Subject: Transfer vehicle for our tower coating line

Hello,

We integrate coating lines for offshore wind towers. For one customer's hall we need a battery-driven tracked transfer vehicle, and we expect about six a year for later lines. Our spraying robot coats the inside of a tower section, but the last 2.5 m at each end are still done by hand. The vehicle shall fetch the robot from its stand, drive it to the section's mouth and hold it at the bore.

The robot weighs 800 kg, with its centre of mass 600 mm ahead of its rear face. It rests on two flat runners, 550 to 850 mm apart at their centres depending on the robot. The vehicle must adapt to that by itself while empty. It must carry the runners at any height from 1,800 to 2,300 mm and cover that range in 15 s. The rotator under the tower is in the way, so the robot's centre must be at least 900 mm ahead of anything that stands on the floor. If the lift's drive fails, the robot may drop 50 mm at most.

The doors and bays allow 2,100 mm width, 2,800 mm height and 4,000 mm length. Empty mass is limited to 3,500 kg. It should travel at 0.25 m/s or more and turn on the spot. One charge has to last an eight-hour shift with an hour of driving and forty lifts. Our chargers give 48 V and 100 A, and the battery must come out without a crane.

The hall has up to 35 °C and paint mist. The vehicle stays outside the classified zone. People walk there, so ISO 3691-4 applies.

We aim at 160,000 euros each. You have cutting, welding, machining, painting and electrical shops, and suppliers for castings, forgings, mouldings, gears, heat treatment and circuit boards, so the choice of means is yours.

Regards

## Design

**Eight hundred kilos, two metres out**

The overhang rules this vehicle. I put the robot's centre 2,020 mm ahead of the mast's front face, which is 995 mm ahead of the belts.

A scissor table on a low chassis is the first alternative. With the load 900 mm ahead of the chassis, 7.85 kN x 0.9 m = 7.1 kN m tries to lift the table's rear end at every height, so its rollers need hold-downs. It would also have to stand on a tall base, because only the last 500 mm of 2,300 are stroke. A fixed mast with a short guided stroke and a long-nosed carriage is simpler.

Next comes balance. The belts' flat run starts under the front rollers, 800 mm ahead of the mast. The robot tips with 800 kg x 1.22 m = 976 kg m, and the forks add about 104. Against that I estimate 1,950 kg of tracks, frame, mast and battery at a lever of at least 0.8 m, and a 279 kg counterweight at 1.2 m, together 1,895 kg m. That is a factor of about 1.75. When the overspeed brake catches the load at 1.7 times its weight, 1,895/(1.7 x 1,080) leaves only 1.03, on estimated masses. Balance in a catch therefore isn't shown: I must work it out with weighed masses, and if it fails, lower the brake's slip torque or enlarge the counterweight. The mass limit speaks against dead ballast, so the battery and travel drives sit at the rear. The counterweight does a second job: two 10 mm ropes lead from it over the mast's head to the carriage's nose and pull the nose back with 2.7 kN.

**A mast that doesn't nod**

The robot's moment about the pinion is 7.85 kN x 1.97 m = 15.5 kN m. Over the 504 mm between upper and lower guides it becomes a pair of 31 kN forces. A forklift mast with rollers in channels would be cheap, but half a millimetre of roller play grows by 2,545/504 to 2.5 mm at the fork tips. I take four size 45 profile rails with eight long blocks; the robot alone puts about 7.7 kN on each if they share evenly.

The mast is a welded box, 490 x 330 mm in 12.7 mm plate. At its foot about 22 kN m act on a section modulus of 2.26 million mm³, so it sees 10 MPa. Stiffness and weldable seats set the plate, not strength. The pads under rails and rack are milled after welding, with a shoulder for each rail, because welding would pull machined seats out of line.

**Lifting, and not dropping**

Robot, carriage and forks come to about 1,410 kg, or 13.8 kN. The ropes lie so flat that they take off only 0.2 to 1.3 kN. A ball screw could lift this; with a 10 mm lead it would turn at 300 rpm. But its nut is a single load path, and a catch device would have to clamp the guide rails, whose running faces I want to spare. A rack accepts a second pinion anywhere along it, so the rack wins.

The pinion has 20 teeth of module 6, a 60 mm pitch radius. It needs 13.8 kN x 0.06 m = 828 N m. The 9.5 N m motor gives 9.5 x 180 x 0.9 = 1,540 N m through a 180:1 gearbox rated at 1,550, and I rate the lift at 16 kN. Over 56 mm of common tooth width, Lewis bending is 13,800/(56 x 6 x 0.32) = 128 MPa. At 50 mm/s the motor runs at about 1,430 rpm. Its 10 N m brake holds 30 kN at the rack.

The second pinion idles below the first and turns an overspeed brake that needs no power. It trips at 16 rpm, which is 0.1 m/s, and slips at 1,400/0.06 = 23 kN, 1.7 times the laden weight.

**Forks that move to suit the runners**

Each fork is a flat bar, 76.2 x 44.45 mm. Half the robot bends it over the nose bar with 3,924 N x 600 mm, 94 MPa in the bar alone. Its own bending ahead of the bar lowers the tip by 6 mm, and the give of bar, bed and heel adds to that, so the forks rise 31 mm toward their tips. The heels want to lift with 3,924 x 600/575 = 4.1 kN each. A 44.45 mm guide rod holds them down. At the inner end of travel, 274 mm from the side plate, that gives 130 MPa in the rod.

A screw with right and left threads moves both forks, 100 mm each way. A 400 W motor and 25:1 gearbox put 30 N m into its 6 mm lead; at 25 per cent efficiency that is 3.9 kN a fork, and I rate it at 3 kN. The screw locks itself, so it needs no brake. Bronze slippers and bushes aren't meant to slide under the robot, so a photoelectric switch on each fork locks this axis when loaded.

**Turning on the spot**

Turning scrubs the belts sideways. With 37.3 kN of laden weight, friction of 0.7 and 1.57 m of belt on the floor, the moment is 0.7 x 37.3 x 1.57/4 = 10.2 kN m. Over 1.59 m between the tracks, each belt must pull 6.4 kN. A 3 kW motor with a 200:1 wheel gearbox gives 1,500 N m, or 8.3 kN at the belt's cords. At 15 rpm the 19-tooth sprocket moves 19 x 60 mm of belt a turn: 0.285 m/s.

Reversing puts the pull on the idler, about 13.8 kN by my estimate. Its spring is caged at 14.4 kN, so it stays still in ordinary driving and yields 33 mm for a stone.

**What six a year allows**

Patterns or dies for pedestal and carriage would be shared by six vehicles a year. The price aim therefore leads me to plate in stock thicknesses, laser- or plasma-cut, drilled and MAG-welded, with milling only where pieces must mate closely. Tubes and bars are sawn; rollers, idlers and sheaves are turned from C45. Sprockets are cut from 450 HB wear plate and need no hardening. Only the pinions are hobbed and case-hardened. Rails, blocks, belts, gearboxes, motors, drives and the overspeed brake are bought.

**Power, people and leads**

The 48 V, 300 Ah battery holds 14.4 kWh. An hour with both travel motors at full power takes 7.1 kWh, eight hours of controls 1.9, and forty lifts under 0.2. The battery rolls out at the rear on two roller tracks, onto a trolley of the same height. The closed cabinet above it sheds 360 W through a heat exchanger and its walls, 25.5 W/K together, at a rise of 14 K.

Four scanners look round the vehicle, 130 and 147 mm above the floor. Either of two stop channels takes the torque off every drive and closes the brakes. A 22 mm trailing cable lies on the deck and lifts off as the carriage rises; from the lift motor's terminal box a 14 mm cable goes on to the nose.

**Putting it together**

The track units are bolted to the centre frame, then the belts are levered on over the retracted idlers. Pedestal, battery box and mast follow, with rails and rack already on the mast. The blocks run onto the rails before the carriage is hung; drives, cheeks, forks, counterweight and ropes follow, then the hood and the cabinet's door. The guard cover and battery cover hang on keyholes, so one person can take them off.

**Check against the email**

- 800 kg at 600 mm: forks met by calculation, 94 MPa, or 160 in a catch, against a yield of 335; balance in a catch is open; a proof load is to follow.
- Runner height: met. Between the limit switches the lowest setting has the fork tips at 1,766 mm, the highest has the heels at 2,345.
- Range in 15 s: met, 500 mm in about 10 s.
- Runner centres: range met, 512 to 912 mm, empty only. Adapting unaided is open: the controller still needs a sensor or a stored spacing for each robot.
- Clear of the rotator: met, 995 mm, and still 975 when the idlers have moved forward to take up stretched belts.
- Drop of 50 mm: to be tested. I expect 40. Both pinions share one rack, so the rack itself has no second path. That stays open until its teeth and 15 M10 screws are worked out for the brake's 23 kN.
- Width 1,870, height 2,490, length 3,568 mm: met empty. Laden, the doors leave 2,800 - 1,766 = 1,034 mm for the robot, whose height I have to ask for.
- Mass: my estimates add up to about 2,830 kg, and I reckon with 3,000; to be weighed.
- Travel: speed met, 0.285 m/s; turning on the spot to be tested on the painted floor.
- Shift: met by calculation, 9.2 of 14.4 kWh. Charging at 48 V, 100 A: met.
- Battery out without a crane: open until the trolley is designed, with its rollers at 352 mm; it isn't in the model yet.
- 35 °C and mist: about 49 °C inside the cabinet by calculation; to be tested.
- ISO 3691-4: to be tested. While docking, at up to 0.1 m/s, the front field leaves out the load's footprint. A person there has only the radio stop; the risk assessment must settle whether another sensor is needed.
- Price: not costed; offers and shop hours must be added up against the 160,000 euros. Cut plate, sawn stock and bought drives serve it.

I accept some weak spots. Only the lift motor is flameproof, so the vehicle can't enter the classified zone. Each fork bed is reamed with its yoke, and each pedestal with its deck, so those pairs can't be exchanged singly.

design.py (build123d, millimetres) builds the pieces and their assembly, and ends with product, the parts list, where each made piece names the folder of its shop programs. Its other words: bodies: what moves as one, the first standing still; joins: how the copies of a body hold; joints: a tree, each at 0 in the pose drawn; stops: copies that meet at the end of a range; couples: gears, screws, belts and cables; rolls: how it runs on the floor; springs: their two ends; cables: drawn only; order: each copy with the way it comes from, and how far; show: about six seconds of the product at work; along: threaded on before the wire is fixed; in_place: wound, tied or threaded where it sits; carries: the load of its use; yearly: how many are made in a year; spec: the ratings, loads, sizes and flows of such a product; drives: what moves each axis; tools: tool points with their payload; unit: two parts of one bought reducer or screw; tolerances: datums, sizes and fits that matter, by piece. Part 1 of 5:

FILE: design.py
"""Tracked transfer vehicle: a crawler with a mast, a rack lift and two forks that carry a spraying robot to the mouth of a tower section.

x runs across the vehicle (+x is its left), y rearward from the mast's front face, z up from the floor.
"""

import math

from build123d import *


# ---------------------------------------------------------------- stock and standard parts
T2, T3, T5, T6, T10, T13, T16, T19, T25, T32, T38 = 2.28, 3.04, 4.76, 6.35, 9.53, 12.7, 15.88, 19.05, 25.4, 31.75, 38.1  # plate
PITCH = {3: 0.5, 4: 0.7, 5: 0.8, 6: 1, 8: 1.25, 10: 1.5, 12: 1.75, 16: 2, 20: 2.5}
CLEAR = {3: 3.2, 4: 4.5, 5: 5.5, 6: 6.6, 8: 9, 10: 11, 12: 13.5, 16: 17.5, 20: 22}
CAP_HEAD = {3: (5.5, 2.5), 4: (7, 3), 5: (8.5, 4), 6: (10, 5), 8: (13, 6), 10: (16, 8), 12: (18, 10)}  # ISO 4762: across, key
# across flats, ISO 4017 head, ISO 4032 nut
HEX_HEAD = {6: (10, 4, 5.2), 8: (13, 5.3, 6.8), 10: (16, 6.4, 8.4), 12: (18, 7.5, 10.8), 16: (24, 10, 14.8), 20: (30, 12.5, 18)}
BEARING_BORE = 30  # 6306-2RS C3 in rollers and idlers: C0 is 16 kN, and a track that rocks on one roller puts 9.4 kN on each
BEARING_D = 72
BEARING_W = 19
BEARING_RING = 44.6
BEARING_FLOAT = 0.2  # at each end
SEAT_D = BEARING_D - 0.02  # N7, for the turning ring
JOURNAL = BEARING_BORE - 0.014  # g6, for the standing ring
SPACER_D = 38
SPACER_W = 4
SUNK_HEAD_D = 26.9  # ISO 10642 M12
LEAD_IN = 0.5
EDGE_BREAK = 0.4  # ground on the cut edges that a hand meets; small pieces are tumbled instead

# ---------------------------------------------------------------- tracks
TRACK_X = 795
BELT_W = 280
BELT_PITCH = 60
BELT_LINKS = 72
TREAD_H = 14
CARCASS = 22
CORD = 16  # from the running face to the steel cords
GUIDE_LUG_H = 22  # the belt's inside
GUIDE_LUG_W = 20
GUIDE_LUG_GAP = 34
BELT_WINDOW = 30
BELT_SLIT = 10
BELT_T = TREAD_H + CARCASS
SPROCKET_TEETH = 19
TOOTH_H = 17
TOOTH_ROOT = 24
TOOTH_TIP = 10
SPROCKET_R = SPROCKET_TEETH * BELT_PITCH / math.tau - CORD
SPROCKET_Y = 772
SPROCKET_Z = BELT_T + SPROCKET_R
BELT_TOP = SPROCKET_Z + SPROCKET_R  # running face of the top run
ROLLER_D = 100
ROLLER_WAIST = 50
ROLLER_GAP = 84
ROLLER_BORE = 36
SEAT_RELIEF = 62
ROLLER_YS = [-800 + 210 * k for k in range(7)]
ROLLER_Z = BELT_T + ROLLER_D / 2
CARRIER_YS = (-400, 150)
CARRIER_Z = BELT_TOP - ROLLER_D / 2
IDLER_D = 208  # inside the belt
IDLER_RIM = 30
IDLER_STEP_D = 156
IDLER_STEP_W = 76
IDLER_HUB = 100
IDLER_Y = -885
IDLER_Z = BELT_TOP - IDLER_D / 2
FRAME_GAP = 171
FRAME_LOW = 110
FRAME_TOP = 232
FRAME_NOSE_TOP = 300
FRAME_NOSE = 50  # ahead of the idler's axle; it stays inside the rim of the retracted idler
FRAME_REAR = 548
FRAME_HALF = FRAME_GAP / 2 + T10
FRAME_HOLE = (60, 34)
FRAME_HOLE_Z = 180
AXLE_D = 34.925
AXLE_THREAD = 24
AXLE_PLAY = 0.3  # to each plate
STUB_D = 24  # the axles' ends lie in slots
STUB_SLOT = STUB_D + 0.2
LUG_HALF = 36
IDLER_AXLE = FRAME_GAP - 2 * T13 - 1
ARM_HALF = 32
SLIDER_D = 34
SLIDER_PITCH = 36  # the second slider runs behind the axle
SLIDER_L = 9.5
SLIDER_SINK = 0.2
IDLER_TAKE_UP = 20  # by the tension screw, as the belt stretches
IDLER_RETRACT = 50  # with the tension screw backed off; it frees 79 of belt, and levering the lugs over the wheels takes 69
IDLER_RECOIL = 33  # frees the 53 of belt that a climbed tooth takes
YOKE_BAR_Y = IDLER_Y + IDLER_D / 2 + 5
# The spring is caged at 14.4 kN, above the 13.8 kN that the rated pull puts on the idler in reverse, so it rests in ordinary driving. It ends at
# 30.2 kN, above the peak's 24.8 kN, with 680 MPa in its wire: a static load by EN 13906-1, for which it is preset.
SPRING_D = 116
SPRING_WIRE = 22
SPRING_COILS = 6
SPRING_FITTED = 226
SPRING_FREE = 256
SPRING_PEG = 70
PEG_T = 8
PEG_L = (SPRING_FITTED - IDLER_RECOIL) / 2  # peg and cup meet before the spring is solid
PEG_HOLLOW = 32
SPRING_Y = YOKE_BAR_Y + T19 + PEG_T
CAGE_D = 20  # ISO 7379 shoulder screw with an M16 thread
CAGE_L = 50
CAGE_THREAD = 22
CAGE_TAP = 26
CUP_D = 116
CUP_T = 12
CUP_BORE = 20.5
CUP_SOCKET = 8
CUP_Y = SPRING_Y + SPRING_FITTED + CUP_T
LOCK_NUT_Y = CUP_Y + IDLER_RETRACT  # ahead of the abutment and of the carrier roller, open to a spanner from outside
ABUTMENT_Y = LOCK_NUT_Y + HEX_HEAD[20][2]
ABUTMENT_LOW = 150
TENSION_SCREW_L = 200  # its head stands behind the carrier roller and its posts
LEDGE_U = 60  # beside the spring, the track's top runs on as a ledge for its ribbed guard
SPRING_GUARD_Y = -683
TRACK_GUSSET_US = (LEDGE_U + T10 / 2, FRAME_HALF - T10 / 2)
HUB_D = 180  # wheel gearbox
HUB_FLANGE_D = 240
HUB_PCD = 210
DRIVE_SPIGOT = 170
DRIVE_FLANGE_D = 228
DRIVE_PCD = 200
DRIVE_PLATE_R = 140
DRIVE_PLATE_T = 31.75
MOTOR_SQUARE = 130  # servo flange 130
MOTOR_SPIGOT = 110
MOTOR_PCD = 145
MOTOR_L = 280
MOTOR_FACE = -135
MOTOR_PLUG_Z = 25
TRAVEL_RATIO = 200
TRAVEL_SHAFT = 24
TRAVEL_BORE = TRAVEL_SHAFT + 0.04  # the gearbox's hollow input: ISO 286 F8 on the motor's h6 shaft
INPUT_LEAD_IN = 1
INPUT_SHOULDER = 9  # from the motor's flange; the input runs between it and the hub's cover
INPUT_END = 20.5

# ---------------------------------------------------------------- centre frame
TUBE = 76.2
TUBE_WIDE = 101.6
TUBE_WALL = 6.35
TUBE_Z = FRAME_TOP + T10 + TUBE / 2
VENT = 8  # in closed tubes
TIE_VENT = 6.5
FRONT_TUBE_Y = -792
CROSS_YS = (-130, 440)
CROSS_HALF = 914
SILL_X = 300
REAR_SILL_X = 180  # under the battery
FRONT_TUBE_HALF = TRACK_X - FRAME_HALF - T13
TIE_BOLTS = [(-735, 165), (-735, 212), (-672, 206)]
PAD_BOLTS = [(u, y) for u in (-50, 50) for y in (-78, 78)]  # under the belt
DECK_HALF = 460
DECK_FRONT = -765
DECK_REAR = 830
DECK_Z = TUBE_Z + TUBE / 2
DECK_TOP = DECK_Z + T10
SILLS = {"front": (FRONT_TUBE_Y + TUBE / 2, CROSS_YS[0] - TUBE_WIDE / 2), "middle": (CROSS_YS[0] + TUBE_WIDE / 2, CROSS_YS[1] - TUBE_WIDE / 2),
    "rear": (CROSS_YS[1] + TUBE_WIDE / 2, DECK_REAR)}

# ---------------------------------------------------------------- pedestal and mast
BASE_HALF = 372
BASE_FRONT = -420
BASE_REAR = 420
BASE_TOP = DECK_TOP + T19
PEDESTAL_HALF = 312
PEDESTAL_FRONT = -70
PEDESTAL_REAR = 330
PEDESTAL_TOP = 724
PEDESTAL_RIB_XS = [135 * k for k in range(-2, 3)]
PEDESTAL_RIB_TOE = -395
PEDESTAL_RIB_KNEE = 54
# inside the pedestal
BASE_BOLTS = [(110 * k, y) for k in range(-2, 3) for y in (-15, 275)] + [(x, y) for x in (-220, 220) for y in (58, 130, 202)]
DOWEL_D = 16  # ISO 8734
DOWEL_L = 28
DOWELS = [(s * 342, 130) for s in (1, -1)]
DOWEL_TIGHT = DOWEL_D - 0.03  # in the base plate
DOWEL_SLIP = DOWEL_D + 0.03  # in the deck
FLANGE_HALF = 358
FLANGE_FRONT = -120
FLANGE_REAR = 400
FOOT_BOLTS = [(s * x, y) for s in (1, -1) for x, y in ((40, -96), (82, -96), (163, -96), (203, -96), (335, 72), (335, 204), (60, 365), (180, 365))]
MAST_HALF = 245
MAST_DEPTH = 330
MAST_LOW = PEDESTAL_TOP + 2 * T19
MAST_TOP = 2282
MAST_RIB_PITCH = 118
SIDE_RIB_PITCH = 132
MAST_RIB_L = 108
MAST_RIB_H = 163
SHELF_Z = 920
SIDE_SHELF_Z = 895
RAIL_X = 212  # profile rail, size 45 (ISO 12090)
SIDE_RAIL_Y = 219
RAIL_LOW = 945
RAIL_L = 1334
RAIL_W = 45
RAIL_H = 38
RAIL_SINK = 17
RAIL_HOLES = [37 + 105 * k for k in range(13)]
PAD_W = 57.15
PAD_T = 15.875
PAD_STOCK = 19.05  # milled to PAD_T on the welded mast, which leaves a shoulder for the rail or the rack
BLOCK_W = 86
BLOCK_H = 70
BLOCK_L = 170
BLOCK_BODY = 128  # the steel between the end caps
BLOCK_ZS = (1198, 1702)
BLOCK_BOLTS = [(u, v) for u in (-30, 30) for v in (-40, 40)]
BLOCK_SCREW = 10  # slim, high, long block, size 45 (ISO 12090-1)
BLOCK_THREAD = 17
LIFT = (-160, 480)  # from the lower blocks at the rails' foot to the pinion under the sheave brackets
BUFFER_D = 40
BUFFER_H = 20
BUFFER_X = 145
BUFFER_Y = -45
STOP_W = 42
STOP_L = 70
STRIKER_H = 90
MODULE = 6
PINION_TEETH = 20
PINION_W = 62
PINION_X = 35
PINION_Z = 1620
BACKLASH = 0.3
HOB_CORNER = 1
PINION_R = MODULE * PINION_TEETH / 2
RACK_PITCH = MODULE * math.pi
RACK_BAR = 57.15
RACK_TEETH = 53
RACK_BELOW = 24  # pitches under the pinion
RACK_L = RACK_TEETH * RACK_PITCH
RACK_LOW = PINION_Z - RACK_BELOW * RACK_PITCH
RACK_X = PINION_X - PINION_R
RACK_HOLES = [30 + 67 * k for k in range(15)]
RACK_HOLE_X = -30
RACK_BORE = 18
RACK_SINK = 20
RACK_PAD_LOW = 935
SWITCH_W = 26  # flush inductive switch with 4 of range
SWITCH_L = 42
SWITCH_H = 40
SWITCH_FOOT = 10
SWITCH_HOLES = (-15, 15)
SWITCH_GAP = 2  # to its target; all other steel ahead of it is 20 off or more
SWITCH_LEAD = 15  # the limit switches trip so far before the buffers
LIMIT_Y = SIDE_RAIL_Y - BLOCK_W / 2 - SWITCH_GAP - SWITCH_W / 2
LIMIT_ZS = (BLOCK_ZS[0] - BLOCK_BODY / 2 + LIFT[0] + SWITCH_LEAD, BLOCK_ZS[1] + BLOCK_BODY / 2 + LIFT[1] - SWITCH_LEAD)

# ---------------------------------------------------------------- head, ropes and counterweight
ROPE_D = 10
ROPE_X = 106
SHEAVE_D = 156
SHEAVE_GROOVE = 5.5
SHEAVE_FLARE = 20
SHEAVE_Z = 2380
SHEAVE_R = 70  # to the rope's middle
SHEAVE_BORE = 25  # two 6205-2RS in each
SHEAVE_BEARING_D = 52
SHEAVE_BEARING_W = 15
SHEAVE_RING = 33.6
SHEAVE_SEAT = SHEAVE_BEARING_D - 0.02  # N7
SHEAVE_RELIEF = 45
SHEAVE_SPACER_D = 31
SHEAVE_W = 2 * SHEAVE_BEARING_W + SPACER_W
SHEAVE_GAP = SHEAVE_W + 2 * (SPACER_W + AXLE_PLAY)
PIN_HEAD_D = 34
PIN_HEAD_T = 6
PIN_L = SHEAVE_GAP + 2 * T10 - 0.5
BRACKET_W = 132
BRACKET_H = 105
BRACKET_OUT = 50
BRACKET_BOLTS = [(u, -27 - 32 * k) for u in (-52, 52) for k in range(3)]
BRACKET_LEDGE = 240
HOOD_HALF = 190
HOOD_FRONT = -112
HOOD_REAR = 425
HOOD_LOW = 2290
HOOD_TOP = 2490
HOOD_R = 95
HOOD_BROW_Y = -22
HOOD_BROW_ANGLE = 16
HOOD_CHIN = 2357
HOOD_SCREWS = [(0, 2312), (300, 2345)]
BOSS_D = 68
BOSS_T = 8
BOSS_DISH_D = 50
BOSS_FLOOR = 4
GUARD_HALF = 300
GUARD_DEPTH = 139.7
GUARD_FLANGE = 76.2
GUARD_LOW = 912
COVER_LOW = 1410
COVER_SCREW_X = 262
COVER_SCREW_ZS = (1440, 1845, 2250)
KEYHOLE = 12  # the covers hang on their top screws
HANDLE_HOLES = (-60, 60)
GUARD_HANDLES = [(s * 140, 1800) for s in (1, -1)]
WEIGHT_HALF = 272
WEIGHT_H = 640
WEIGHT_T = 101.6
WEIGHT_Y = MAST_DEPTH + SHEAVE_R
WEIGHT_LOW = 1060
STUD_TAP = 34
SHOE_TAP = 18
SHOE_BORE = 25
SHOE_T = 19.05
SHOE_W = 124
SHOE_H = 63.5
SHOE_ZS = (40, 600)
SHOE_HOLES = (-28, 28)
SHOE_SINK = 11

# ---------------------------------------------------------------- carriage
CARRIAGE_LOW = 1100
CARRIAGE_TOP = 1800
CARRIAGE_HALF = 361
BACK_HALF = 405
SEAT_CUT = 2  # the seats of guide blocks and cheeks are milled so deep after welding
BACK_Y = -PAD_T - BLOCK_H  # the back plate's seats
BACK_REAR = BACK_Y + SEAT_CUT
BACK_FRONT = BACK_REAR - T19
BACK_SEATS = (RAIL_X - BLOCK_W / 2, BLOCK_W / 2 - RAIL_X + 0.5)  # their shoulders; the left one sets the pinion to the rack
BACK_WINDOW = (215, 1262, 1412)  # half width, sill, head
INSIDE_HALF = CARRIAGE_HALF - T13
NOSE_Y = -1448  # the lower edge falls rearward by SLOPE degrees
NOSE_LOW = 1680
SLOPE = 26
WINDOW_TOP = 1667
WINDOW_REAR = -352
WINDOW_RISE = 150
WINDOW_R = 30
TIE_W = 101.6
TIE_H = 31.75
TIE_WALL = 6.35
TIE_RUNS = (52, 678)  # along the lower edge, from the nose
CHEEK_X = MAST_HALF + PAD_T + BLOCK_H
CHEEK_OUT = CHEEK_X - SEAT_CUT + T16
CHEEK_FRONT = BACK_Y + 5
CHEEK_REAR = 280
CHEEK_SEAT = SIDE_RAIL_Y - BLOCK_W / 2 - 2
CHEEK_FLANGE_T = T19 - SEAT_CUT
CHEEK_BOLT_X = 384
CHEEK_PITCH = 113
CHEEK_BOLT_ZS = [(CARRIAGE_LOW + CARRIAGE_TOP) / 2 + CHEEK_PITCH * (k - 2.5) for k in range(6)]
GEAR_SPIGOT = 180  # IEC flange FF215
GEAR_RECESS = 5
GEAR_HOLE = 140  # passes the pinion
GEAR_FLANGE_D = 250
GEAR_FLANGE_T = 18
GEAR_PCD = 215
GEAR_NECK = 65
GEAR_SHAFT = 46  # ISO 14 spline 8 x 46 x 50: 58 MPa on its flanks under the rated load, 105 at the drive's peak
SPLINE_D = 50
SPLINE_W = 9
SPLINE_R = 0.5
SPLINES = 8
GEAR_COLLAR = 65
GEAR_DEPTH = 210
GEAR_DROP = 215
BEVEL_COVER = (84, -46)
LIFT_MOTOR_OUT = 135
LIFT_RATIO = 180
LIFT_SHAFT = 24
LIFT_MOTOR_D = 184
LIFT_MOTOR_L = 240
LIFT_FLANGE_D = 200  # IEC flange FF165
LIFT_MOTOR_PCD = 165
LIFT_SPIGOT = 130
LIFT_NECK = 55
GLAND_X = -185  # from the motor's flange
GLAND_Y = -40
GLAND_DROPS = (127, 193)
TRIP_GLAND = (-118, 22, -110)  # behind the terminal box
PINION_Y = -17  # the pinion's face toward the mast
WASHER_D = 68
WASHER_T = 5
WASHER_BORE = WASHER_D + 2
WASHER_SINK = 6
NIP_R = 69  # the pinions' guard, 3 clear of pinions and rack
NIP_W = 68
NIP_END = -51
NIP_LAP = 34
# A second pinion idles in the rack and turns the safety brake, which needs no power and takes no part in an ordinary or emergency stop. If motor
# brake, gearbox or drive pinion fails, it trips at twice the lift's speed, and its discs slip at 23 kN, under the drive's peak: the laden carriage
# stops within 40 at 1.7 times its weight. Raising the carriage frees it.
SAFETY_DROP = 14 * RACK_PITCH  # under the drive's pinion, behind the motor
SAFETY_Z = PINION_Z - SAFETY_DROP
SAFETY_D = 200  # drum and spigot
SAFETY_SPIGOT = 18
SAFETY_DRUM = 32
SAFETY_FLANGE = 222
SAFETY_FLANGE_T = 12
SAFETY_PCD = 265
SAFETY_HUB = 26
SAFETY_LAND = 125  # the back's window is bridged so far to each side of it
TRIP_SWITCH = (-118, -22, 22)  # the end of its gland
NIP_LOW = SAFETY_DROP + SAFETY_D / 2 + 10

# ---------------------------------------------------------------- forks; y and z from the middle of the nose bar's top
FORK_TILT = 1.5
BAR_W = 50.8
BAR_H = 38.1
BAR_Z = 1807
LUG_GAP = 17
LUG_PIN_Z = 42
LUG_R = 18
LUG_HOLE = 12.2
BED_Z = T13
BED_T = T16
BED_IN = 272
BED_OUT = 412
BED_EAR = 440
BED_REAR = 660
BED_CORNER = 2
FORK_X = 394  # the outer face
FORK_W = 76.2
FORK_H = 44.45
FORK_TIP = -1172
FORK_REAR = 650
FORK_Z = BED_Z + BED_T
FORK_TRAVEL = 100
PAYLOAD_KG = 800
LOAD_CENTRE = 600  # ahead of the nose bar
CLAMP_L = 150
CLAMP_W = 69.85
CLAMP_H = 57.15
CLAMP_LIP = 26
CLAMP_REBATE = 45.3
CLAMP_YS = (156, 583)
FORK_TAP = 16
CLAMP_BOLTS = [(26, -58), (26, 58)]
CLAMP_SETS = [(-13, -35), (-13, 35)]
CLAMP_PIN_Z = FORK_H / 2
SLIPPER_X = 252
SLIPPER_L = 46
SLIPPER_W = 44.45
SLIPPER_HOLES = (-11, 11)
HOOK_X = 227  # holds the fork's front down on the nose bar, as on an ISO 2328 carriage
HOOK_PLAY = 1
HOOK_LIP = 18
HOOK_REAR = 80
HOOK_BOLT_YS = (40, 66)
HOOK_TAP = 20
LEAD_Y = 500  # the fork positioner, under the forks' heels
ROD_Y = 575
SLEEVE_D = 60
SLEEVE_L = 22
YOKE_X = INSIDE_HALF / 2
YOKE_L = INSIDE_HALF - 2 * (SLEEVE_L + FORK_TRAVEL)
YOKE_FRONT = LEAD_Y - 33
YOKE_W = 165.1
YOKE_H = 76.2
AXIS_Z = BED_Z - YOKE_H / 2
LEAD_D = 30  # Tr30 x 6
LEAD_PITCH = 6
JOURNAL_D = 17
LEAD_END = 13
FORK_RATIO = 25
FORK_SHAFT = 14
ROD_D = 44.45
ROD_HOLE = 44.6
ROD_SEAT = 45
BUSH_D = 51
BUSH_L = 30
ROD_L = CARRIAGE_HALF + INSIDE_HALF - 1
YOKE_REAR = YOKE_FRONT + YOKE_W
YOKE_TAP = 18
NUT_TAP = 11
YOKE_BOLT_YS = (LEAD_Y + 35, ROD_Y + 42)
YOKE_BOLTS = [(u, y) for u in (-36, 36) for y in YOKE_BOLT_YS]
YOKE_PIN_D = 12  # two ISO 8734 dowels take a side force on the fork's tip
YOKE_PIN_L = 32
YOKE_PIN_DEPTH = 18
YOKE_PIN_TIGHT = YOKE_PIN_D - 0.03  # in the bed
YOKE_PIN_SLIP = YOKE_PIN_D + 0.03  # in the yoke
NUT_D = 42
NUT_L = 48
NUT_FLANGE = 62
NUT_FLANGE_T = 12
NUT_PCD = 52
UNIT_H = 19.5  # flange bearing unit KFL003
UNIT_HOLES = (-28, 28)
FORK_GEAR_HOLES = [(u, v) for u in (-20, 20) for v in (-39, -57)]  # from the lead screw
FORK_GEAR_OUT = 42
FORK_MOTOR_Y = 85
FORK_MOTOR_L = 150
HEEL_X = 301  # the load's back stop, beside the fork, ahead of the switch and the turnbuckles
HEEL_L = 50
HEEL_H = 60
LOAD_SWITCH = (263, 30)
LOAD_SWITCH_H = 34
LOAD_SWITCH_LOOK = 15  # degrees upward, at the load
FORK_SWITCH = (YOKE_REAR + SWITCH_GAP + SWITCH_W / 2, AXIS_Z - 12)  # looks at the right yoke's back
RANGER_X = 306
RANGER_HOLES = (-28, 28)
RIM_SENSOR_X = -146
RIM_SENSOR_L = 62
JUNCTION = (-1280, 1735)
JUNCTION_HOLES = (-62, 62)
FORK_DRIVE = (-1110, 1722)
FORK_DRIVE_HOLES = (-64, 64)
FORK_DRIVE_H = 45
FORK_DRIVE_PORTS = {"feed": (-26, -16, 14), "motor": (8, -16, 10), "sensors": (36, 18, 6)}  # place, cable
FORK_CABLE_HOLE = (-1250, 1775)
GROMMET_D = 20
CLIP = (-1060, 1716)
CLIP_REACH = 18

# ---------------------------------------------------------------- battery box and cabinet
BOX_HALF = 340
BOX_FRONT = 450
BOX_REAR = 820
BOX_TAIL = 922
BOX_KNEE = 445
BOX_CHIN = 543
BOX_STEP = 48
BOX_TOP = 765
BOX_FOOT_W = 45
BOX_BOLT_YS = (510, 650, 790)
BOX_TAB = 30
BOX_SCREW_X = 320
BOX_SCREW_ZS = (400, 700)
BREATHER = (305, 485)
STUD_HOLE = 16.3
BOX_HANDLES = [(s * 170, 650) for s in (1, -1)]
BATTERY_W = 540  # it rolls out at the rear, onto a changing trolley that stands level with its rails
BATTERY_L = 310
BATTERY_H = 380
BATTERY_Y = 627
BATTERY_TOE = 10  # goes under the rails' hooks
BATTERY_HEEL = 30
BATTERY_LOCK = BATTERY_L / 2 + BATTERY_HEEL / 2
POLE_X = 130
POLE_Z = 300
POLE_OUT = 30
BMS_PLUG = (210, BATTERY_L / 2 + 20, 240)
BATTERY_RAIL_X = 110
BATTERY_RAIL_W = 70
BATTERY_RAIL_H = 25
BATTERY_RAIL_HOLES = (-120, 120)
CABINET_HALF = 330
CABINET_FRONT = 482
CABINET_REAR = 807
CABINET_TOP = 1402
BEND_R = 3
CABINET_BOLTS = [(x, y) for x in (-240, 240) for y in (610, 770)]
CABLE_SLOT = (44, 176)  # under each entry in the cabinet's floor, for its screws too
DOOR_H = CABINET_TOP - BOX_TOP
DOOR_Z = (CABINET_TOP + BOX_TOP) / 2
DOOR_RIM = 32
DOOR_INSET = 14  # from the cabinet's sides
GASKET_T = 8
GASKET_SQUEEZE = 2.5  # at the locks; 2 or more of that is left all round
DOOR_Y = CABINET_REAR + GASKET_T - GASKET_SQUEEZE
DOOR_TUBE = 25.4  # a frame of square tube inside the door keeps it flat
DOOR_TUBE_WALL = 2
DOOR_RAIL_L = 560
DOOR_RAIL_Z = 250  # it clears the opening as the door lifts off its pins
DOOR_STILE_L = 2 * DOOR_RAIL_Z - DOOR_TUBE
DOOR_STILE_XS = (-222, 262)  # clear of the locks' cams
DOOR_VENT = 4
DOOR_SWING = 120
HINGE_D = 14
HINGE_L = 35
HINGE_PIN = 8
HINGE_X = CABINET_HALF + 8
HINGE_ZS = (-200, 200)
LOCKS = [(-275, z) for z in (-190, 190)]
LOCK_GRIP = DOOR_Y + T3 - CABINET_REAR + T6  # from the door's face to the back of its frame
CAM_T = 4
CAM_RAMP = 4.5
CAM_REACH = 35
COOLER_W = 280  # 17.5 W/K, and the walls' 8 W/K, carry off 360 W at a rise of 14 K; the hall's air stays outside
COOLER_H = 550
COOLER_DEPTH = 150
COOLER_PORT = 130
COOLER_PORTS = [(0, z) for z in (-170, 170)]
COOLER_SCREWS = [(x, z) for x in (-120, 120) for z in (-220, 220)]
COOLER_PLUG = (100, 0)
POST_D = 19.05
POST_L = 16
PANEL_W = 580
PANEL_H = 550
PANEL_Y = CABINET_FRONT + T2 + POST_L + T6  # the gear plate's face
PANEL_SCREWS = [(x, z) for x in (-275, 275) for z in (-260, 260)]
BUTTON_HOLE = 22.3  # IEC 60947-5-1 panel hole
ISOLATOR_HOLE = 56
CHARGER_HOLE = 40.5
STOP_BUTTONS = [(745, 815), (755, 1255)]  # in the left and the right wall
RESET_BUTTON = (755, 1330)  # in the right wall
CHARGER = (735, 1060)
CHARGER_PLUGS = (12, -12)  # pilot and data
ISOLATOR = (690, DOOR_Z + 80)
ANTENNA = (280, 729)
RECEIVER = (-280, 729)  # of the radio stop that the person at the forks carries
BEACON = (-170, 729)
WALL_ENTRY = (715, 905)
ISOLATOR_HOLES = (-38, 38)
ENTRY_SCREWS = (-76, 76)
ENTRY_WAYS = [(-20, 18), (6, 10), (-46, 14), (36, 6), (50, 6), (22, 6)]  # place, cable
DECK_ENTRIES = [(s * 297, 660) for s in (1, -1)]  # under the deck and in the cabinet's floor; the leads run down beside the battery
SCANNER_W = 80
SCANNER_EAR = 52
SCANNER_FLANGE = 5
SCANNER_HOLES = [(u, v) for u in (-46, 46) for v in (-25, 25)]
SCANNER_PLUG = (0, -SCANNER_W / 2 - 16, 30)  # its lead leaves at the back, or at either end
SCANNER_PLUG_W = 40
SCANNER_PLATE = 56  # half its width
SCANNER_REACH = 225
END_SCANNERS = [(-585, -985), (REAR_SILL_X, 935)]  # level with the belts' ends, so that they see across them
# Behind each track frame, flush with the belt's edge, one hangs under a shelf that roofs it. It scans 130 above the floor and the end scanners 147,
# under the 200 of the lying test piece of ISO 3691-4.
FLANK_REACH = 63  # from the track's end
FLANK_Z = 215
FLANK_LEG = 63  # it ends above the scanner's window
FLANK_BEND = 6
FLANK_U = (BELT_W - SCANNER_W) / 2
FLANK_BOLTS = [(u, z) for u in (-25, 25) for z in (-26, -51)]  # the inboard pair is used
TRAILING_D = 22  # where the trailing cable plugs in
SPLICE = (-424, 690)
SPLICE_W = 64
SPLICE_L = 120
SPLICE_H = 70
SPLICE_HOLES = [(u, v) for u in (-24, 24) for v in (-70, 70)]
BOARD_AT = (185, 195)
BOARD_W = 190
BOARD_H = 100
BOARD_T = 1.6
STANDOFF_L = 10
BOARD_HOLES = [(x, y) for x in (-90, 0, 90) for y in (-45, 45)]
BOARD_PLUGS = {"channel A": (-80, -32), "channel B": (-63, -32), "safety": (-46, -32), "supply": (-26, -32), "control": (15, -32), "logic": (44, -32),
    "sensors": (60, -32), "cooler": (76, -32), "left brake": (-56, 32), "right brake": (-24, 32), "lift brake": (22, 32), "fork stop": (52, 32),
    "coil": (76, 32)}
# Control gear on the gear plate: places (x, z from its middle), width, height, depth, sockets (x, z, cable).
GEAR = {
    "Servo drive": ([(150, -150), (-150, -150), (0, -150)], 130, 180, 70,
        {"motor": (-30, -60, 18), "encoder": (30, -60, 10), "plus": (-45, 60, 10), "minus": (-18, 60, 10), "in": (18, 60, 6), "out": (45, 60, 6),
        "brake": (45, 15, 6), "speed": (-45, 15, 5)}),
    "Feed block": ([(215, 45)], 70, 110, 50,
        {"feed": (0, -35, 14), "plus": (-20, 38, 6), "minus": (20, 38, 6), "bus": (-20, -2, 6), "stop": (20, -2, 6), "sensors": (0, 18, 6),
        "trip": (0, -8, 5)}),
    "Main fuse": ([(-150, 45)], 50, 110, 45, {"in": (0, 35, 14), "out": (0, -30, 14), "standby": (-14, 2, 4), "charge": (12, 2, 10)}),
    "Contactor": ([(-45, 45)], 80, 100, 75, {"in": (0, -30, 14), "out": (0, 30, 14), "coil": (26, 0, 5), "mirror": (-26, 0, 5)}),
    "Bus block": ([(98, 45)], 120, 110, 45,
        {"plus": (-42, 30, 14), "minus": (-42, -30, 14),
        **{f"{pole} {k}": (-14 + 20 * k, z, 10) for pole, z in (("plus", 30), ("minus", -30)) for k in range(4)}, "standby": (20, 0, 4),
        "charge": (45, 0, 10)}),
    "Converter": ([(-225, 45)], 90, 110, 60, {"plus": (20, 2, 4), "minus": (20, -12, 4), "out": (-10, 40, 7)}),
    "Controller": ([(-170, 195)], 190, 100, 80,
        {"supply": (75, -30, 6), "bus": (45, -30, 6), "low": (-15, -30, 6), "high": (-45, -30, 6), "brakes": (75, 28, 6), "radio": (-75, 28, 5),
        "safety": (40, 28, 5), "carriage": (15, -30, 6), "beacon": (-35, 28, 5), "battery": (5, 28, 6), "charger": (-75, -30, 4)}),
    "Safety relay": ([(7, 195)], 140, 100, 95,
        {"in": (-52, 30, 5), "radio": (-26, 30, 5), "safety": (0, 30, 6), "channel B": (26, 30, 6), "channel A": (52, 30, 6), "front": (-52, 0, 6),
        "right": (-26, 0, 6), "reset": (0, 0, 5), "rear": (26, 0, 6), "left": (52, 0, 6), "right stop": (-40, -30, 6), "mirror": (0, -30, 5),
        "left stop": (40, -30, 6), "pilot": (-62, -38, 4), "right speed": (-20, -30, 5), "left speed": (20, -30, 5), "trip": (60, -30, 5)}),
}
EAR = 14

# ---------------------------------------------------------------- helpers
X, Y, Z = Vector(1, 0, 0), Vector(0, 1, 0), Vector(0, 0, 1)
SIDES = (1, -1)  # left, right
FOOTED = (Align.CENTER, Align.CENTER, Align.MIN)
CUT = Mode.SUBTRACT


def aim(point, way):
    """A place whose z points along way."""
    way = Vector(way).normalized()
    return Plane(Vector(point), x_dir=Y if abs(way.X) > 0.9 else X, z_dir=way).location


def sideways(x, t, y=0, z=0):
    """For a plate t thick that is drawn in (y, z), with its middle at x."""
    return aim((x - t / 2, y, z), X)


def crossways(y, t, x=0, z=0):
    """For a plate t thick that is drawn in (x, z), with its middle at y."""
    return aim((x, y + t / 2, z), -Y)


def standing(point, out, t, up=Z):
    """For a rib t thick whose x points along out and whose y along up."""
    return Plane(Vector(point) - out.cross(up) * t / 2, x_dir=out, z_dir=out.cross(up)).location


def facing(point, way):
    """On an upright wall that looks along way, with y up."""
    return Plane(Vector(point), x_dir=Z.cross(way), z_dir=way).location


def polar(r, angle, centre=(0, 0)):
    return centre[0] + r * math.cos(math.radians(angle)), centre[1] + r * math.sin(math.radians(angle))


def bolt_circle(d, count, centre=(0, 0)):
    return [polar(d / 2, (k + 0.5) * 360 / count, centre) for k in range(count)]


def outline(*points, mode=Mode.ADD):
    turning = sum(a[0] * b[1] - a[1] * b[0] for a, b in zip(points, points[1:] + points[:1]))
    Polygon(*(points if turning > 0 else points[::-1]), align=None, mode=mode)


def panel(x0, x1, y0, y1, r=0, mode=Mode.ADD):
    with Locations(((x0 + x1) / 2, (y0 + y1) / 2)):
        RectangleRounded(x1 - x0, y1 - y0, r, mode=mode) if r else Rectangle(x1 - x0, y1 - y0, mode=mode)


def holes(points, d, mode=CUT):
    with Locations(*points):
        Circle(d / 2, mode=mode)


def block(x0, x1, y0, y1, z0, z1, mode=Mode.ADD):
    with Locations(((x0 + x1) / 2, (y0 + y1) / 2, z0)):
        Box(x1 - x0, y1 - y0, z1 - z0, align=FOOTED, mode=mode)


def boss(points, way, d, length, mode=Mode.ADD):
    with Locations(*[aim(p, way) for p in points]):
        Cylinder(d / 2, length, align=FOOTED, mode=mode)


def bore(points, way, d, depth):
    boss(points, way, d, depth, CUT)


def tap(points, way, d, depth):
    """Blind threads; the core hole runs three pitches deeper and ends in the drill's point."""
    core, deep = round(d - PITCH[d] + 0.01, 1), depth + 3 * PITCH[d]
    bore(points, way, d, depth)
    bore(points, way, core, deep)
    with Locations(*[aim(Vector(p) + way * deep, way) for p in points]):
        Cone(core / 2, 0, 0.3 * core, align=FOOTED, mode=CUT)


def turned(*profile, mode=Mode.ADD):
    """Revolves (diameter, z) corners about Z."""
    with BuildSketch(Plane.XZ, mode=Mode.PRIVATE) as half:
        outline(*[(d / 2, z) for d, z in profile])
    revolve(half.sketch, Axis.Z, mode=mode)


def both_ends(*half):
    """A profile from its upper half, which is given from the outside over the end to the inside."""
    return [*half, *[(d, -z) for d, z in half[::-1]]]


def seat(length):
    """A bearing seat in the end of a hub of that length, with its lead-in and a relief for the inner ring."""
    end = length / 2
    return (SEAT_D + 2 * LEAD_IN, end), (SEAT_D, end - LEAD_IN), (SEAT_D, end - BEARING_W), (SEAT_RELIEF, end - BEARING_W), (SEAT_RELIEF,
        end - BEARING_W - 2), (ROLLER_BORE, end - BEARING_W - 2)


def axle_slot(centre, way):
    """Open toward way (degrees), with a lead-in; the stub bears on its round end."""
    half = STUB_SLOT / 2
    with Locations(Location(polar(half - STUB_D / 2, way, centre), way)):
        Circle(half, mode=CUT)
        outline((0, -half), (half, -half), (ARM_HALF + 1, -half - 2), (ARM_HALF + 1, half + 2), (half, half), (0, half), mode=CUT)


def break_edges(plate, shoulders=(), ends=()):
    """Chamfers a plate's outline and openings, and the ends of a folded sheet."""
    rims = [edge for face in plate.faces().filter_by(Axis.Z) for edge in face.edges() if not edge.is_closed]
    rims += [edge for end in ends for edge in plate.edges().filter_by(Axis.Z).sort_by_distance((*end, 0))[:2]]
    chamfer([edge for edge in rims if round(edge.center().X, 2) not in shoulders], EDGE_BREAK)


def mouths(plate, d):
    """The rims of its holes of that diameter, the lowest first."""
    return plate.edges().filter_by(lambda edge: edge.is_closed and math.isclose(2 * edge.radius, d)).sort_by(Axis.Z)


def flat_piece(t, *points, drilled=(), d=0, dressed=False):
    with BuildPart() as p:
        with BuildSketch():
            outline(*points)
            if drilled:
                holes(drilled, d)
        extrude(amount=t)
        if dressed:
            break_edges(p)
    return p.part


def oblong(x0, x1, y0, y1):
    return (x0, y0), (x1, y0), (x1, y1), (x0, y1)


def gusset(t, length, height, land=10):
    return flat_piece(t, (0, 0), (length, 0), (length, land), (land, height), (0, height))


def tube(w, h, wall, length):
    """Rectangular tube along Z, about its middle."""
    with BuildPart() as p:
        with BuildSketch():
            RectangleRounded(w, h, 1.5 * wall)
            RectangleRounded(w - 2 * wall, h - 2 * wall, 0.5 * wall, mode=CUT)
        extrude(amount=length / 2, both=True)
    return p.part


def ring(d, inside, length):
    with BuildPart() as p:
        Cylinder(d / 2, length, align=FOOTED)
        bore([(0, 0, 0)], Z, inside, length)
    return p.part


def folded(corners, t, radii):
    """The section of sheet t thick whose middle follows the corners, with these inside radii."""
    line = [Vector(c) for c in corners]
    lefts = [Z.cross(b - a).normalized() for a, b in zip(line, line[1:])]
    mitres = [lefts[0], *[(a + b) / (1 + a.dot(b)) for a, b in zip(lefts, lefts[1:])], lefts[-1]]
    faces = {side: [c + m * side * t / 2 for c, m in zip(line, mitres)] for side in SIDES}
    with BuildSketch(mode=Mode.PRIVATE) as section:
        outline(*[(c.X, c.Y) for c in faces[1] + faces[-1][::-1]])
        for k, r in enumerate(radii, 1):
            inner = 1 if lefts[k - 1].cross(lefts[k]).Z > 0 else -1
            for side in (inner, -inner):
                fillet(section.vertices().sort_by_distance(faces[side][k])[0], r if side == inner else r + t)
    return section.sketch


NOSE = Location((0, NOSE_Y + BAR_W / 2, BAR_Z), (-FORK_TILT, 0, 0))  # the forks rise toward their tips


def nose(x, y, z):
    return (NOSE * Pos(x, y, z)).position


def nose_side(y, z):
    return nose(0, y, z).Y, nose(0, y, z).Z


# ---------------------------------------------------------------- standard parts
def make_cap_screw(d, length):
    head, key = CAP_HEAD[d]
    with BuildPart() as p:
        turned((0, -length), (0.85 * d, -length), (d, -length + 0.075 * d), (d, 0), (head, 0), (head, 0.9 * d), (0.88 * head, d), (0, d))
        with BuildSketch(Plane.XY.offset(d)):
            RegularPolygon(key / 2, 6, major_radius=False)
        extrude(amount=-0.55 * d, mode=CUT)
    return p.part


def make_button_screw(length):
    with BuildPart() as p:
        turned((0, -length), (4.8, -length), (6, -length + 0.6), (6, 0), (10.5, 0), (10.5, 0.5), (9, 2), (5.5, 3.3), (0, 3.3))
        with BuildSketch(Plane.XY.offset(3.3)):
            RegularPolygon(2, 6, major_radius=False)
        extrude(amount=-2.2, mode=CUT)
    return p.part


def make_sunk_screw(length):
    with BuildPart() as p:
        turned((0, -length), (9.6, -length), (12, 1.2 - length), (12, (12 - SUNK_HEAD_D) / 2), (SUNK_HEAD_D, 0), (0, 0))
        with BuildSketch():
            RegularPolygon(4, 6, major_radius=False)
        extrude(amount=-4.3, mode=CUT)
    return p.part


def make_bolt(d, length):
    flats, height, _ = HEX_HEAD[d]
    with BuildPart() as p:
        with BuildSketch():
            RegularPolygon(flats / 2, 6, major_radius=False)
        extrude(amount=height)
        turned((0, -length), (d - 1.2, -length), (d, -length + 0.6), (d, 0), (0, 0))
    return p.part


def hexagon_nut(d, flats, height):
    with BuildPart() as p:
        with BuildSketch():
            RegularPolygon(flats / 2, 6, major_radius=False)
            Circle(d / 2, mode=CUT)
        extrude(amount=height)
    return p.part


def make_nut(d):
    return hexagon_nut(d, HEX_HEAD[d][0], HEX_HEAD[d][2])


def make_lock_nut():
    with BuildPart() as p:
        add(make_nut(12))
        turned((12, 10.8), (16.9, 10.8), (14.4, 14.4), (12, 14.4))
    return p.part


def make_inner_ring():
    return ring(BEARING_RING, BEARING_BORE, BEARING_W)


def make_outer_ring():
    return ring(BEARING_D, BEARING_RING + 0.5, BEARING_W)


def make_bearing_spacer():
    return ring(SPACER_D, BEARING_BORE + 0.2, SPACER_W)


def make_cage_screw():
    """z = 0 is its shoulder."""
    with BuildPart() as p:
        turned((0, -CAGE_THREAD), (14, -CAGE_THREAD), (16, 1 - CAGE_THREAD), (16, 0), (CAGE_D, 0), (CAGE_D, CAGE_L), (30, CAGE_L), (30, CAGE_L + 14),
            (0, CAGE_L + 14))
        with BuildSketch(Plane.XY.offset(CAGE_L + 14)):
            RegularPolygon(5, 6, major_radius=False)
        extrude(amount=-8, mode=CUT)
    return p.part


# ---------------------------------------------------------------- track units
def belt_wheels():
    """Sprocket, idler and front roller: centre, radius, and the angles at which the belt meets and leaves each."""
    idler, roller = (IDLER_Y, IDLER_Z), (ROLLER_YS[0], ROLLER_Z)
    ramp = math.degrees(math.atan2(roller[1] - idler[1], roller[0] - idler[0]) - math.acos((IDLER_D - ROLLER_D) / 2 / math.dist(idler, roller))) % 360
    return [((SPROCKET_Y, SPROCKET_Z), SPROCKET_R, -90, 90), (idler, IDLER_D / 2, 90, ramp), (roller, ROLLER_D / 2, ramp, 270)]


def belt_spots(shift):
    """One place a pitch on the belt's running face, with its y pointing outward."""
    wheels, spots, run = belt_wheels(), [], shift * BELT_PITCH
    for (centre, r, meets, leaves), (next_centre, next_r, _, _) in zip(wheels, wheels[1:] + wheels[:1]):
        arc, start, end = math.radians(leaves - meets) * (r + CORD), Vector(polar(r, leaves, centre)), Vector(polar(next_r, leaves, next_centre))
        while run < arc + (end - start).length:
            angle = meets + math.degrees(min(run, arc) / (r + CORD))
            spots.append(Location(Vector(polar(r, angle, centre)) + (end - start).normalized() * max(run - arc, 0), angle - 90))
            run += BELT_PITCH
        run -= arc + (end - start).length
    return spots[:BELT_LINKS]


def belt_loop(grow):
    wheels = belt_wheels()
    with BuildSketch(mode=Mode.PRIVATE) as loop:
        with BuildLine():
            for (centre, r, meets, leaves), (next_centre, next_r, _, _) in zip(wheels, wheels[1:] + wheels[:1]):
                CenterArc(centre, r + grow, meets, leaves - meets)
                Line(polar(r + grow, leaves, centre), polar(next_r + grow, leaves, next_centre))
        make_face()
    return loop.sketch


def make_track_belt():
    """Rubber on steel cords: a tread bar and two guide lugs over each core, between cores a pocket for the sprocket, slit through."""
    with BuildPart() as p:
        with BuildSketch():
            add(belt_loop(CARCASS))
            add(belt_loop(0), mode=CUT)
            with Locations(*belt_spots(0.5)):
                outline((-13, CARCASS - 3), (13, CARCASS - 3), (6, BELT_T), (-6, BELT_T))
        extrude(amount=BELT_W / 2, both=True)
        for length, depth, width in ((BELT_WINDOW, TOOTH_H + 2, GUIDE_LUG_GAP - 4), (BELT_WINDOW - 2, CARCASS + 1, BELT_SLIT)):
            with BuildSketch():
                with Locations(*belt_spots(0)):
                    outline(*oblong(-length / 2, length / 2, -3, depth))
            extrude(amount=width / 2, both=True, mode=CUT)
        with BuildSketch(Plane.XY.offset(GUIDE_LUG_GAP / 2), Plane.XY.offset(-GUIDE_LUG_GAP / 2 - GUIDE_LUG_W)):
            with Locations(*belt_spots(0.5)):
                outline((-14, 3), (14, 3), (6, -GUIDE_LUG_H), (-6, -GUIDE_LUG_H))
        extrude(amount=GUIDE_LUG_W)
    return p.part


def track_side(tie_bolts):
    tip, slot = IDLER_Y - FRAME_NOSE, (IDLER_Y - IDLER_TAKE_UP, IDLER_Y + SLIDER_PITCH + IDLER_RETRACT)
    axles = [(y, ROLLER_Z) for y in ROLLER_YS]
    with BuildPart() as p:
        with BuildSketch():
            outline((FRAME_REAR, FRAME_LOW), (FRAME_REAR, FRAME_TOP), (-735, FRAME_TOP), (-790, FRAME_NOSE_TOP), (tip + 20, FRAME_NOSE_TOP),
                (tip, IDLER_Z + 12), (tip, IDLER_Z - 12), (ROLLER_YS[0] - LUG_HALF, FRAME_LOW))
            for y, z in axles:  # a lug for each roller
                outline((y - LUG_HALF, FRAME_LOW), (y + LUG_HALF, FRAME_LOW), (y + 23, z - 16), (y - 23, z - 16))
                axle_slot((y, z), -90)
            with Locations(*[(y, FRAME_HOLE_Z) for y in ROLLER_YS]):
                SlotOverall(*FRAME_HOLE, mode=CUT)
            with Locations((sum(slot) / 2, IDLER_Z)):
                SlotCenterToCenter(slot[1] - slot[0], SLIDER_D + 0.4, mode=CUT)
            if tie_bolts:
                holes(tie_bolts, CLEAR[12])
        extrude(amount=T10)
        break_edges(p)
    return p.part


def make_outer_track_plate():
    return track_side([])


def make_inner_track_plate():
    return track_side(TIE_BOLTS)


def make_track_top():
    """Turned over, it serves the other side."""
    half, front = FRAME_GAP / 2, ABUTMENT_Y + T19
    return flat_piece(T19, (-half, front), (LEDGE_U, front), (LEDGE_U, SPRING_GUARD_Y), (half, SPRING_GUARD_Y), (half, FRAME_REAR), (-half, FRAME_REAR),
        drilled=[(u, y + v) for y in CROSS_YS for u, v in PAD_BOLTS], d=20)


def make_track_end():
    taps = [(FLANK_U + u, FLANK_Z + z) for u, z in FLANK_BOLTS[:2]]
    return flat_piece(T13, *oblong(-FRAME_HALF, FRAME_HALF, FRAME_LOW, FRAME_TOP), drilled=taps, d=8)


def make_abutment():
    """Takes the tension screw; it is welded between the side plates and bears on the track's top."""
    under = FRAME_TOP - T19 - IDLER_Z
    half = [(FRAME_GAP / 2, ABUTMENT_LOW - IDLER_Z), (FRAME_GAP / 2, under), (LEDGE_U - 1, under), (LEDGE_U - 1, under + T19),
        (30, 0), (30, 18), (18, 30)]  # its tongue stands in the carrier roller's waist
    return flat_piece(T19, *half, *[(-u, z) for u, z in half[::-1]], drilled=[(0, 0)], d=20)


def make_spring_guard():
    half = (FRAME_HALF - LEDGE_U) / 2
    return flat_piece(T10, *oblong(-half, half, FRAME_TOP, FRAME_NOSE_TOP))


def make_track_gusset():
    return gusset(T10, 90, FRAME_NOSE_TOP - FRAME_TOP - 4)


def make_carrier_post():
    foot = FRAME_TOP - CARRIER_Z
    with BuildPart() as p:
        with BuildSketch():
            outline((-45, foot), (45, foot), (23, 16), (-23, 16))
            axle_slot((0, 0), 90)
        extrude(amount=T10)
    return p.part

def make_drive_plate():
    """Carries the wheel gearbox by its spigot and bolt circle."""
    front, low, high = 400 - SPROCKET_Y, FRAME_LOW + 6 - SPROCKET_Z, FRAME_TOP - 6 - SPROCKET_Z
    with BuildPart() as p:
        with BuildSketch():
            Circle(DRIVE_PLATE_R)
            outline((front, low), (FRAME_REAR + T13 - SPROCKET_Y, low), polar(DRIVE_PLATE_R, 255), polar(DRIVE_PLATE_R, 120),
                (FRAME_REAR + T13 - SPROCKET_Y, high), (front, high))
            holes([(0, 0)], DRIVE_SPIGOT)
            holes(bolt_circle(DRIVE_PCD, 8), CLEAR[12])
        extrude(amount=DRIVE_PLATE_T)
        break_edges(p)
    return p.part


def make_sprocket():
    with BuildPart() as p:
        with BuildSketch():
            Circle(SPROCKET_R)
            with PolarLocations(SPROCKET_R, SPROCKET_TEETH, start_angle=-90):
                outline((-3, -TOOTH_ROOT / 2), (4, -TOOTH_ROOT / 2), (TOOTH_H, -TOOTH_TIP / 2), (TOOTH_H, TOOTH_TIP / 2), (4, TOOTH_ROOT / 2),
                    (-3, TOOTH_ROOT / 2))
            holes([(0, 0)], HUB_D)
            holes(bolt_circle(HUB_PCD, 8), CLEAR[12])
        extrude(amount=T25)
    return p.part


ROLLER_W = FRAME_GAP - 2 * (SPACER_W + AXLE_PLAY)
ROLLER_OUTSIDE = (ROLLER_WAIST, ROLLER_GAP / 2), (ROLLER_D, ROLLER_GAP / 2), (ROLLER_D, ROLLER_W / 2 - 2), (ROLLER_D - 4, ROLLER_W / 2)
IDLER_W = IDLER_AXLE - 2 * (SPACER_W + AXLE_PLAY)
IDLER_OUTSIDE = (IDLER_D, IDLER_RIM / 2 - 2), (IDLER_D - 4, IDLER_RIM / 2), (IDLER_STEP_D + 4, IDLER_RIM / 2), (IDLER_STEP_D,
    IDLER_RIM / 2 + 2), (IDLER_STEP_D, IDLER_STEP_W / 2 - 2), (IDLER_STEP_D - 4, IDLER_STEP_W / 2), (IDLER_HUB, IDLER_STEP_W / 2), (IDLER_HUB,
    IDLER_W / 2 - 1), (IDLER_HUB - 2, IDLER_W / 2)


def make_roller():
    """Runs on the belt's two lands; the guide lugs pass through its waist."""
    with BuildPart() as p:
        turned(*both_ends(*ROLLER_OUTSIDE, *seat(ROLLER_W)))
    return p.part


def make_idler():
    """Its rim runs on the cores between the guide lugs."""
    with BuildPart() as p:
        turned(*both_ends(*IDLER_OUTSIDE, *seat(IDLER_W)))
    return p.part


def axle_end(gap, t):
    """Between plates t thick with that gap: the bearing's shoulder and journal, and a stub that ends just inside the plate's slot."""
    neck, end = gap / 2 - AXLE_PLAY, gap / 2 + t - 0.5
    shoulder = neck - SPACER_W - BEARING_W - BEARING_FLOAT
    return (AXLE_D, shoulder), (JOURNAL, shoulder), (JOURNAL, neck - LEAD_IN), (JOURNAL - 2 * LEAD_IN, neck), (STUB_D, neck), (STUB_D,
        end - LEAD_IN), (STUB_D - 2 * LEAD_IN, end)


ROLLER_AXLE_END, IDLER_AXLE_END = axle_end(FRAME_GAP, T10), axle_end(IDLER_AXLE, T13)


def axle(profile):
    end = profile[-1][1]
    with BuildPart() as p:
        turned(*both_ends(*profile, (0, end)))
        for s in SIDES:
            tap([(0, 0, s * end)], Z * -s, 12, AXLE_THREAD)
    return p.part


def make_roller_axle():
    return axle(ROLLER_AXLE_END)


def make_idler_axle():
    return axle(IDLER_AXLE_END)


SINK_D = SUNK_HEAD_D + 2 * SLIDER_SINK
SLIDER_OUTSIDE = (SLIDER_D - 2 * LEAD_IN, SLIDER_L), (SLIDER_D, SLIDER_L - LEAD_IN), (SLIDER_D, 0)
SLIDER_INSIDE = (SINK_D, SLIDER_L), (CLEAR[12], SLIDER_L - (SINK_D - CLEAR[12]) / 2), (CLEAR[12], 0)


def make_slider():
    """Runs in the track plate's slot; it lies flush with its screw, so that it passes behind the tie plate."""
    with BuildPart() as p:
        turned(*SLIDER_OUTSIDE, *SLIDER_INSIDE[::-1])
    return p.part


def make_tension_arm():
    with BuildPart() as p:
        with BuildSketch():
            panel(-ARM_HALF, YOKE_BAR_Y + T19 - IDLER_Y, -ARM_HALF, ARM_HALF)
            axle_slot((0, 0), 90)
            holes([(SLIDER_PITCH, 0)], 12)
        extrude(amount=T13)
    return p.part


def make_tension_bar():
    return flat_piece(T19, *oblong(-IDLER_AXLE / 2, IDLER_AXLE / 2, -ARM_HALF - 6, ARM_HALF + 6), drilled=[(0, 0)], d=PEG_HOLLOW + 2)


def spring_seat(t):
    """A flange t thick, and a pilot inside the spring."""
    return (CUP_D, 0), (CUP_D, t), (SPRING_PEG, t), (SPRING_PEG, t + PEG_L - 4), (SPRING_PEG - 8, t + PEG_L)


PEG_FLOOR = PEG_T + PEG_L + IDLER_RECOIL - CAGE_L


def make_spring_peg():
    """The cage screw's head bears on the floor of its hollow, and leaves it as the idler recoils."""
    with BuildPart() as p:
        turned((CUP_BORE, PEG_FLOOR), (PEG_HOLLOW, PEG_FLOOR), (PEG_HOLLOW, 0), *spring_seat(PEG_T), (CUP_BORE, PEG_T + PEG_L))
    return p.part


def make_spring_cup():
    """The tension screw's tip stands in its socket; the cage screw goes into its other end."""
    with BuildPart() as p:
        turned((0, CUP_SOCKET), (CUP_BORE, CUP_SOCKET), (CUP_BORE, 0), *spring_seat(CUP_T), (0, CUP_T + PEG_L))
        tap([(0, 0, CUP_T + PEG_L)], -Z, 16, CAGE_TAP)
    return p.part


def make_track_spring():
    return ring(SPRING_D, SPRING_D - 2 * SPRING_WIRE, SPRING_FITTED)


def make_wheel_gearbox():
    """The standing spindle of the planetary wheel drive; z = 0 is the belt's middle."""
    with BuildPart() as p:
        turned((MOTOR_SPIGOT, MOTOR_FACE), (DRIVE_SPIGOT - 1, MOTOR_FACE), (DRIVE_SPIGOT - 0.06, MOTOR_FACE + 2), (DRIVE_SPIGOT - 0.06, -FRAME_HALF),
            (DRIVE_FLANGE_D, -FRAME_HALF), (DRIVE_FLANGE_D, -70), (190, -70), (190, -50), (140, -50), (140, 20), (50.4, 20),
            (50.4, MOTOR_FACE + INPUT_SHOULDER), (40, MOTOR_FACE + INPUT_SHOULDER), (40, MOTOR_FACE + 6), (MOTOR_SPIGOT, MOTOR_FACE + 6))
        bore([(*c, -FRAME_HALF) for c in bolt_circle(DRIVE_PCD, 8)], Z, 12, 22)
        bore([(*c, MOTOR_FACE) for c in bolt_circle(MOTOR_PCD, 4)], Z, 8, 18)
    return p.part


def make_wheel_hub():
    """The turning ring gear, with its own taper bearings and face seal."""
    with BuildPart() as p:
        turned((140.4, -49.5), (190, -49.5), (190, -T25 / 2 - 22), (HUB_FLANGE_D, -T25 / 2 - 22), (HUB_FLANGE_D, -T25 / 2), (HUB_D - 0.06, -T25 / 2),
            (HUB_D - 0.06, 16), (HUB_D - 4, 20), (HUB_D - 4, 72), (HUB_D - 24, 84), (0, 84), (0, INPUT_END), (140.4, INPUT_END))
        bore([(*c, -T25 / 2) for c in bolt_circle(HUB_PCD, 8)], -Z, 12, 20)
    return p.part


def keyed_shaft(d, start, length, mode=Mode.ADD):
    """A motor's shaft end with its DIN 6885 key, or the bore and keyway that take it."""
    boss([(0, 0, start)], Z, d, length, mode)
    block(0, 0.62 * d, -d / 6, d / 6, start + (0 if mode == CUT else 8), start + length, mode)


def input_sleeve(d, shaft, length, deep):
    with BuildPart() as p:
        Cylinder(d / 2, length, align=FOOTED)
        keyed_shaft(shaft, 0, deep, CUT)
    return p.part


def motor_rotor(shaft, out, d, length):
    """z = 0 is the motor's flange."""
    with BuildPart() as p:
        keyed_shaft(shaft, 0, out)
        turned((0, 0), (shaft, 0), (shaft, -15), (d, -15), (d, -length), (0, -length))
    return p.part


def rotor_room(shaft, d, length):
    turned((0, 6), (shaft + 0.2, 6), (shaft + 0.2, -14.8), (d + 0.4, -14.8), (d + 0.4, -length - 0.2), (0, -length - 0.2), mode=CUT)


def make_wheel_input():
    """The greased motor shaft slides in by hand and drives it by its key."""
    with BuildPart() as p:
        add(input_sleeve(50, TRAVEL_BORE, INPUT_END - MOTOR_FACE - INPUT_SHOULDER - 2 * BEARING_FLOAT, 46))
        turned((0, 0), (TRAVEL_BORE + 2 * INPUT_LEAD_IN, 0), (TRAVEL_BORE, INPUT_LEAD_IN), (0, INPUT_LEAD_IN), mode=CUT)
    return p.part


def make_travel_rotor():
    return motor_rotor(TRAVEL_SHAFT, 50, 70, 170)


def make_travel_motor():
    """Servomotor with brake and encoder behind the rotor."""
    with BuildPart() as p:
        with BuildSketch():
            RectangleRounded(MOTOR_SQUARE, MOTOR_SQUARE, 12)
            holes(bolt_circle(MOTOR_PCD, 4), CLEAR[8])
        extrude(amount=-12)
        with BuildSketch(Plane.XY.offset(-12)) as body:
            Rectangle(MOTOR_SQUARE - 2, MOTOR_SQUARE - 2)
            chamfer(body.vertices(), 38)
        extrude(amount=-200)
        boss([(0, 0, -212)], -Z, 118, MOTOR_L - 212)
        boss([(0, 0, 0)], Z, MOTOR_SPIGOT - 0.04, 5)
        boss([(MOTOR_PLUG_Z, 0, -MOTOR_L)], -Z, 34, 20)  # power plug
        boss([(-MOTOR_PLUG_Z, 0, -MOTOR_L)], -Z, 22, 20)  # encoder and brake plug
        rotor_room(TRAVEL_SHAFT, 70, 170)
    return p.part


# ---------------------------------------------------------------- centre frame
def make_cross_tube():
    with BuildPart() as p:
        add(tube(TUBE_WIDE, TUBE, TUBE_WALL, 2 * CROSS_HALF))
        break_edges(p)
        bore([(0, -TUBE / 2, 0)], Y, VENT, TUBE_WALL + 1)
    return p.part


def vented_tube(length):
    with BuildPart() as p:
        add(tube(TUBE, TUBE, TUBE_WALL, length))
        break_edges(p)
        bore([(0, -TUBE / 2, 0)], Y, VENT, TUBE_WALL + 1)
    return p.part


def make_front_tube():
    return vented_tube(2 * FRONT_TUBE_HALF)


def sill(which):
    return vented_tube(SILLS[which][1] - SILLS[which][0])


def make_front_sill():
    return sill("front")
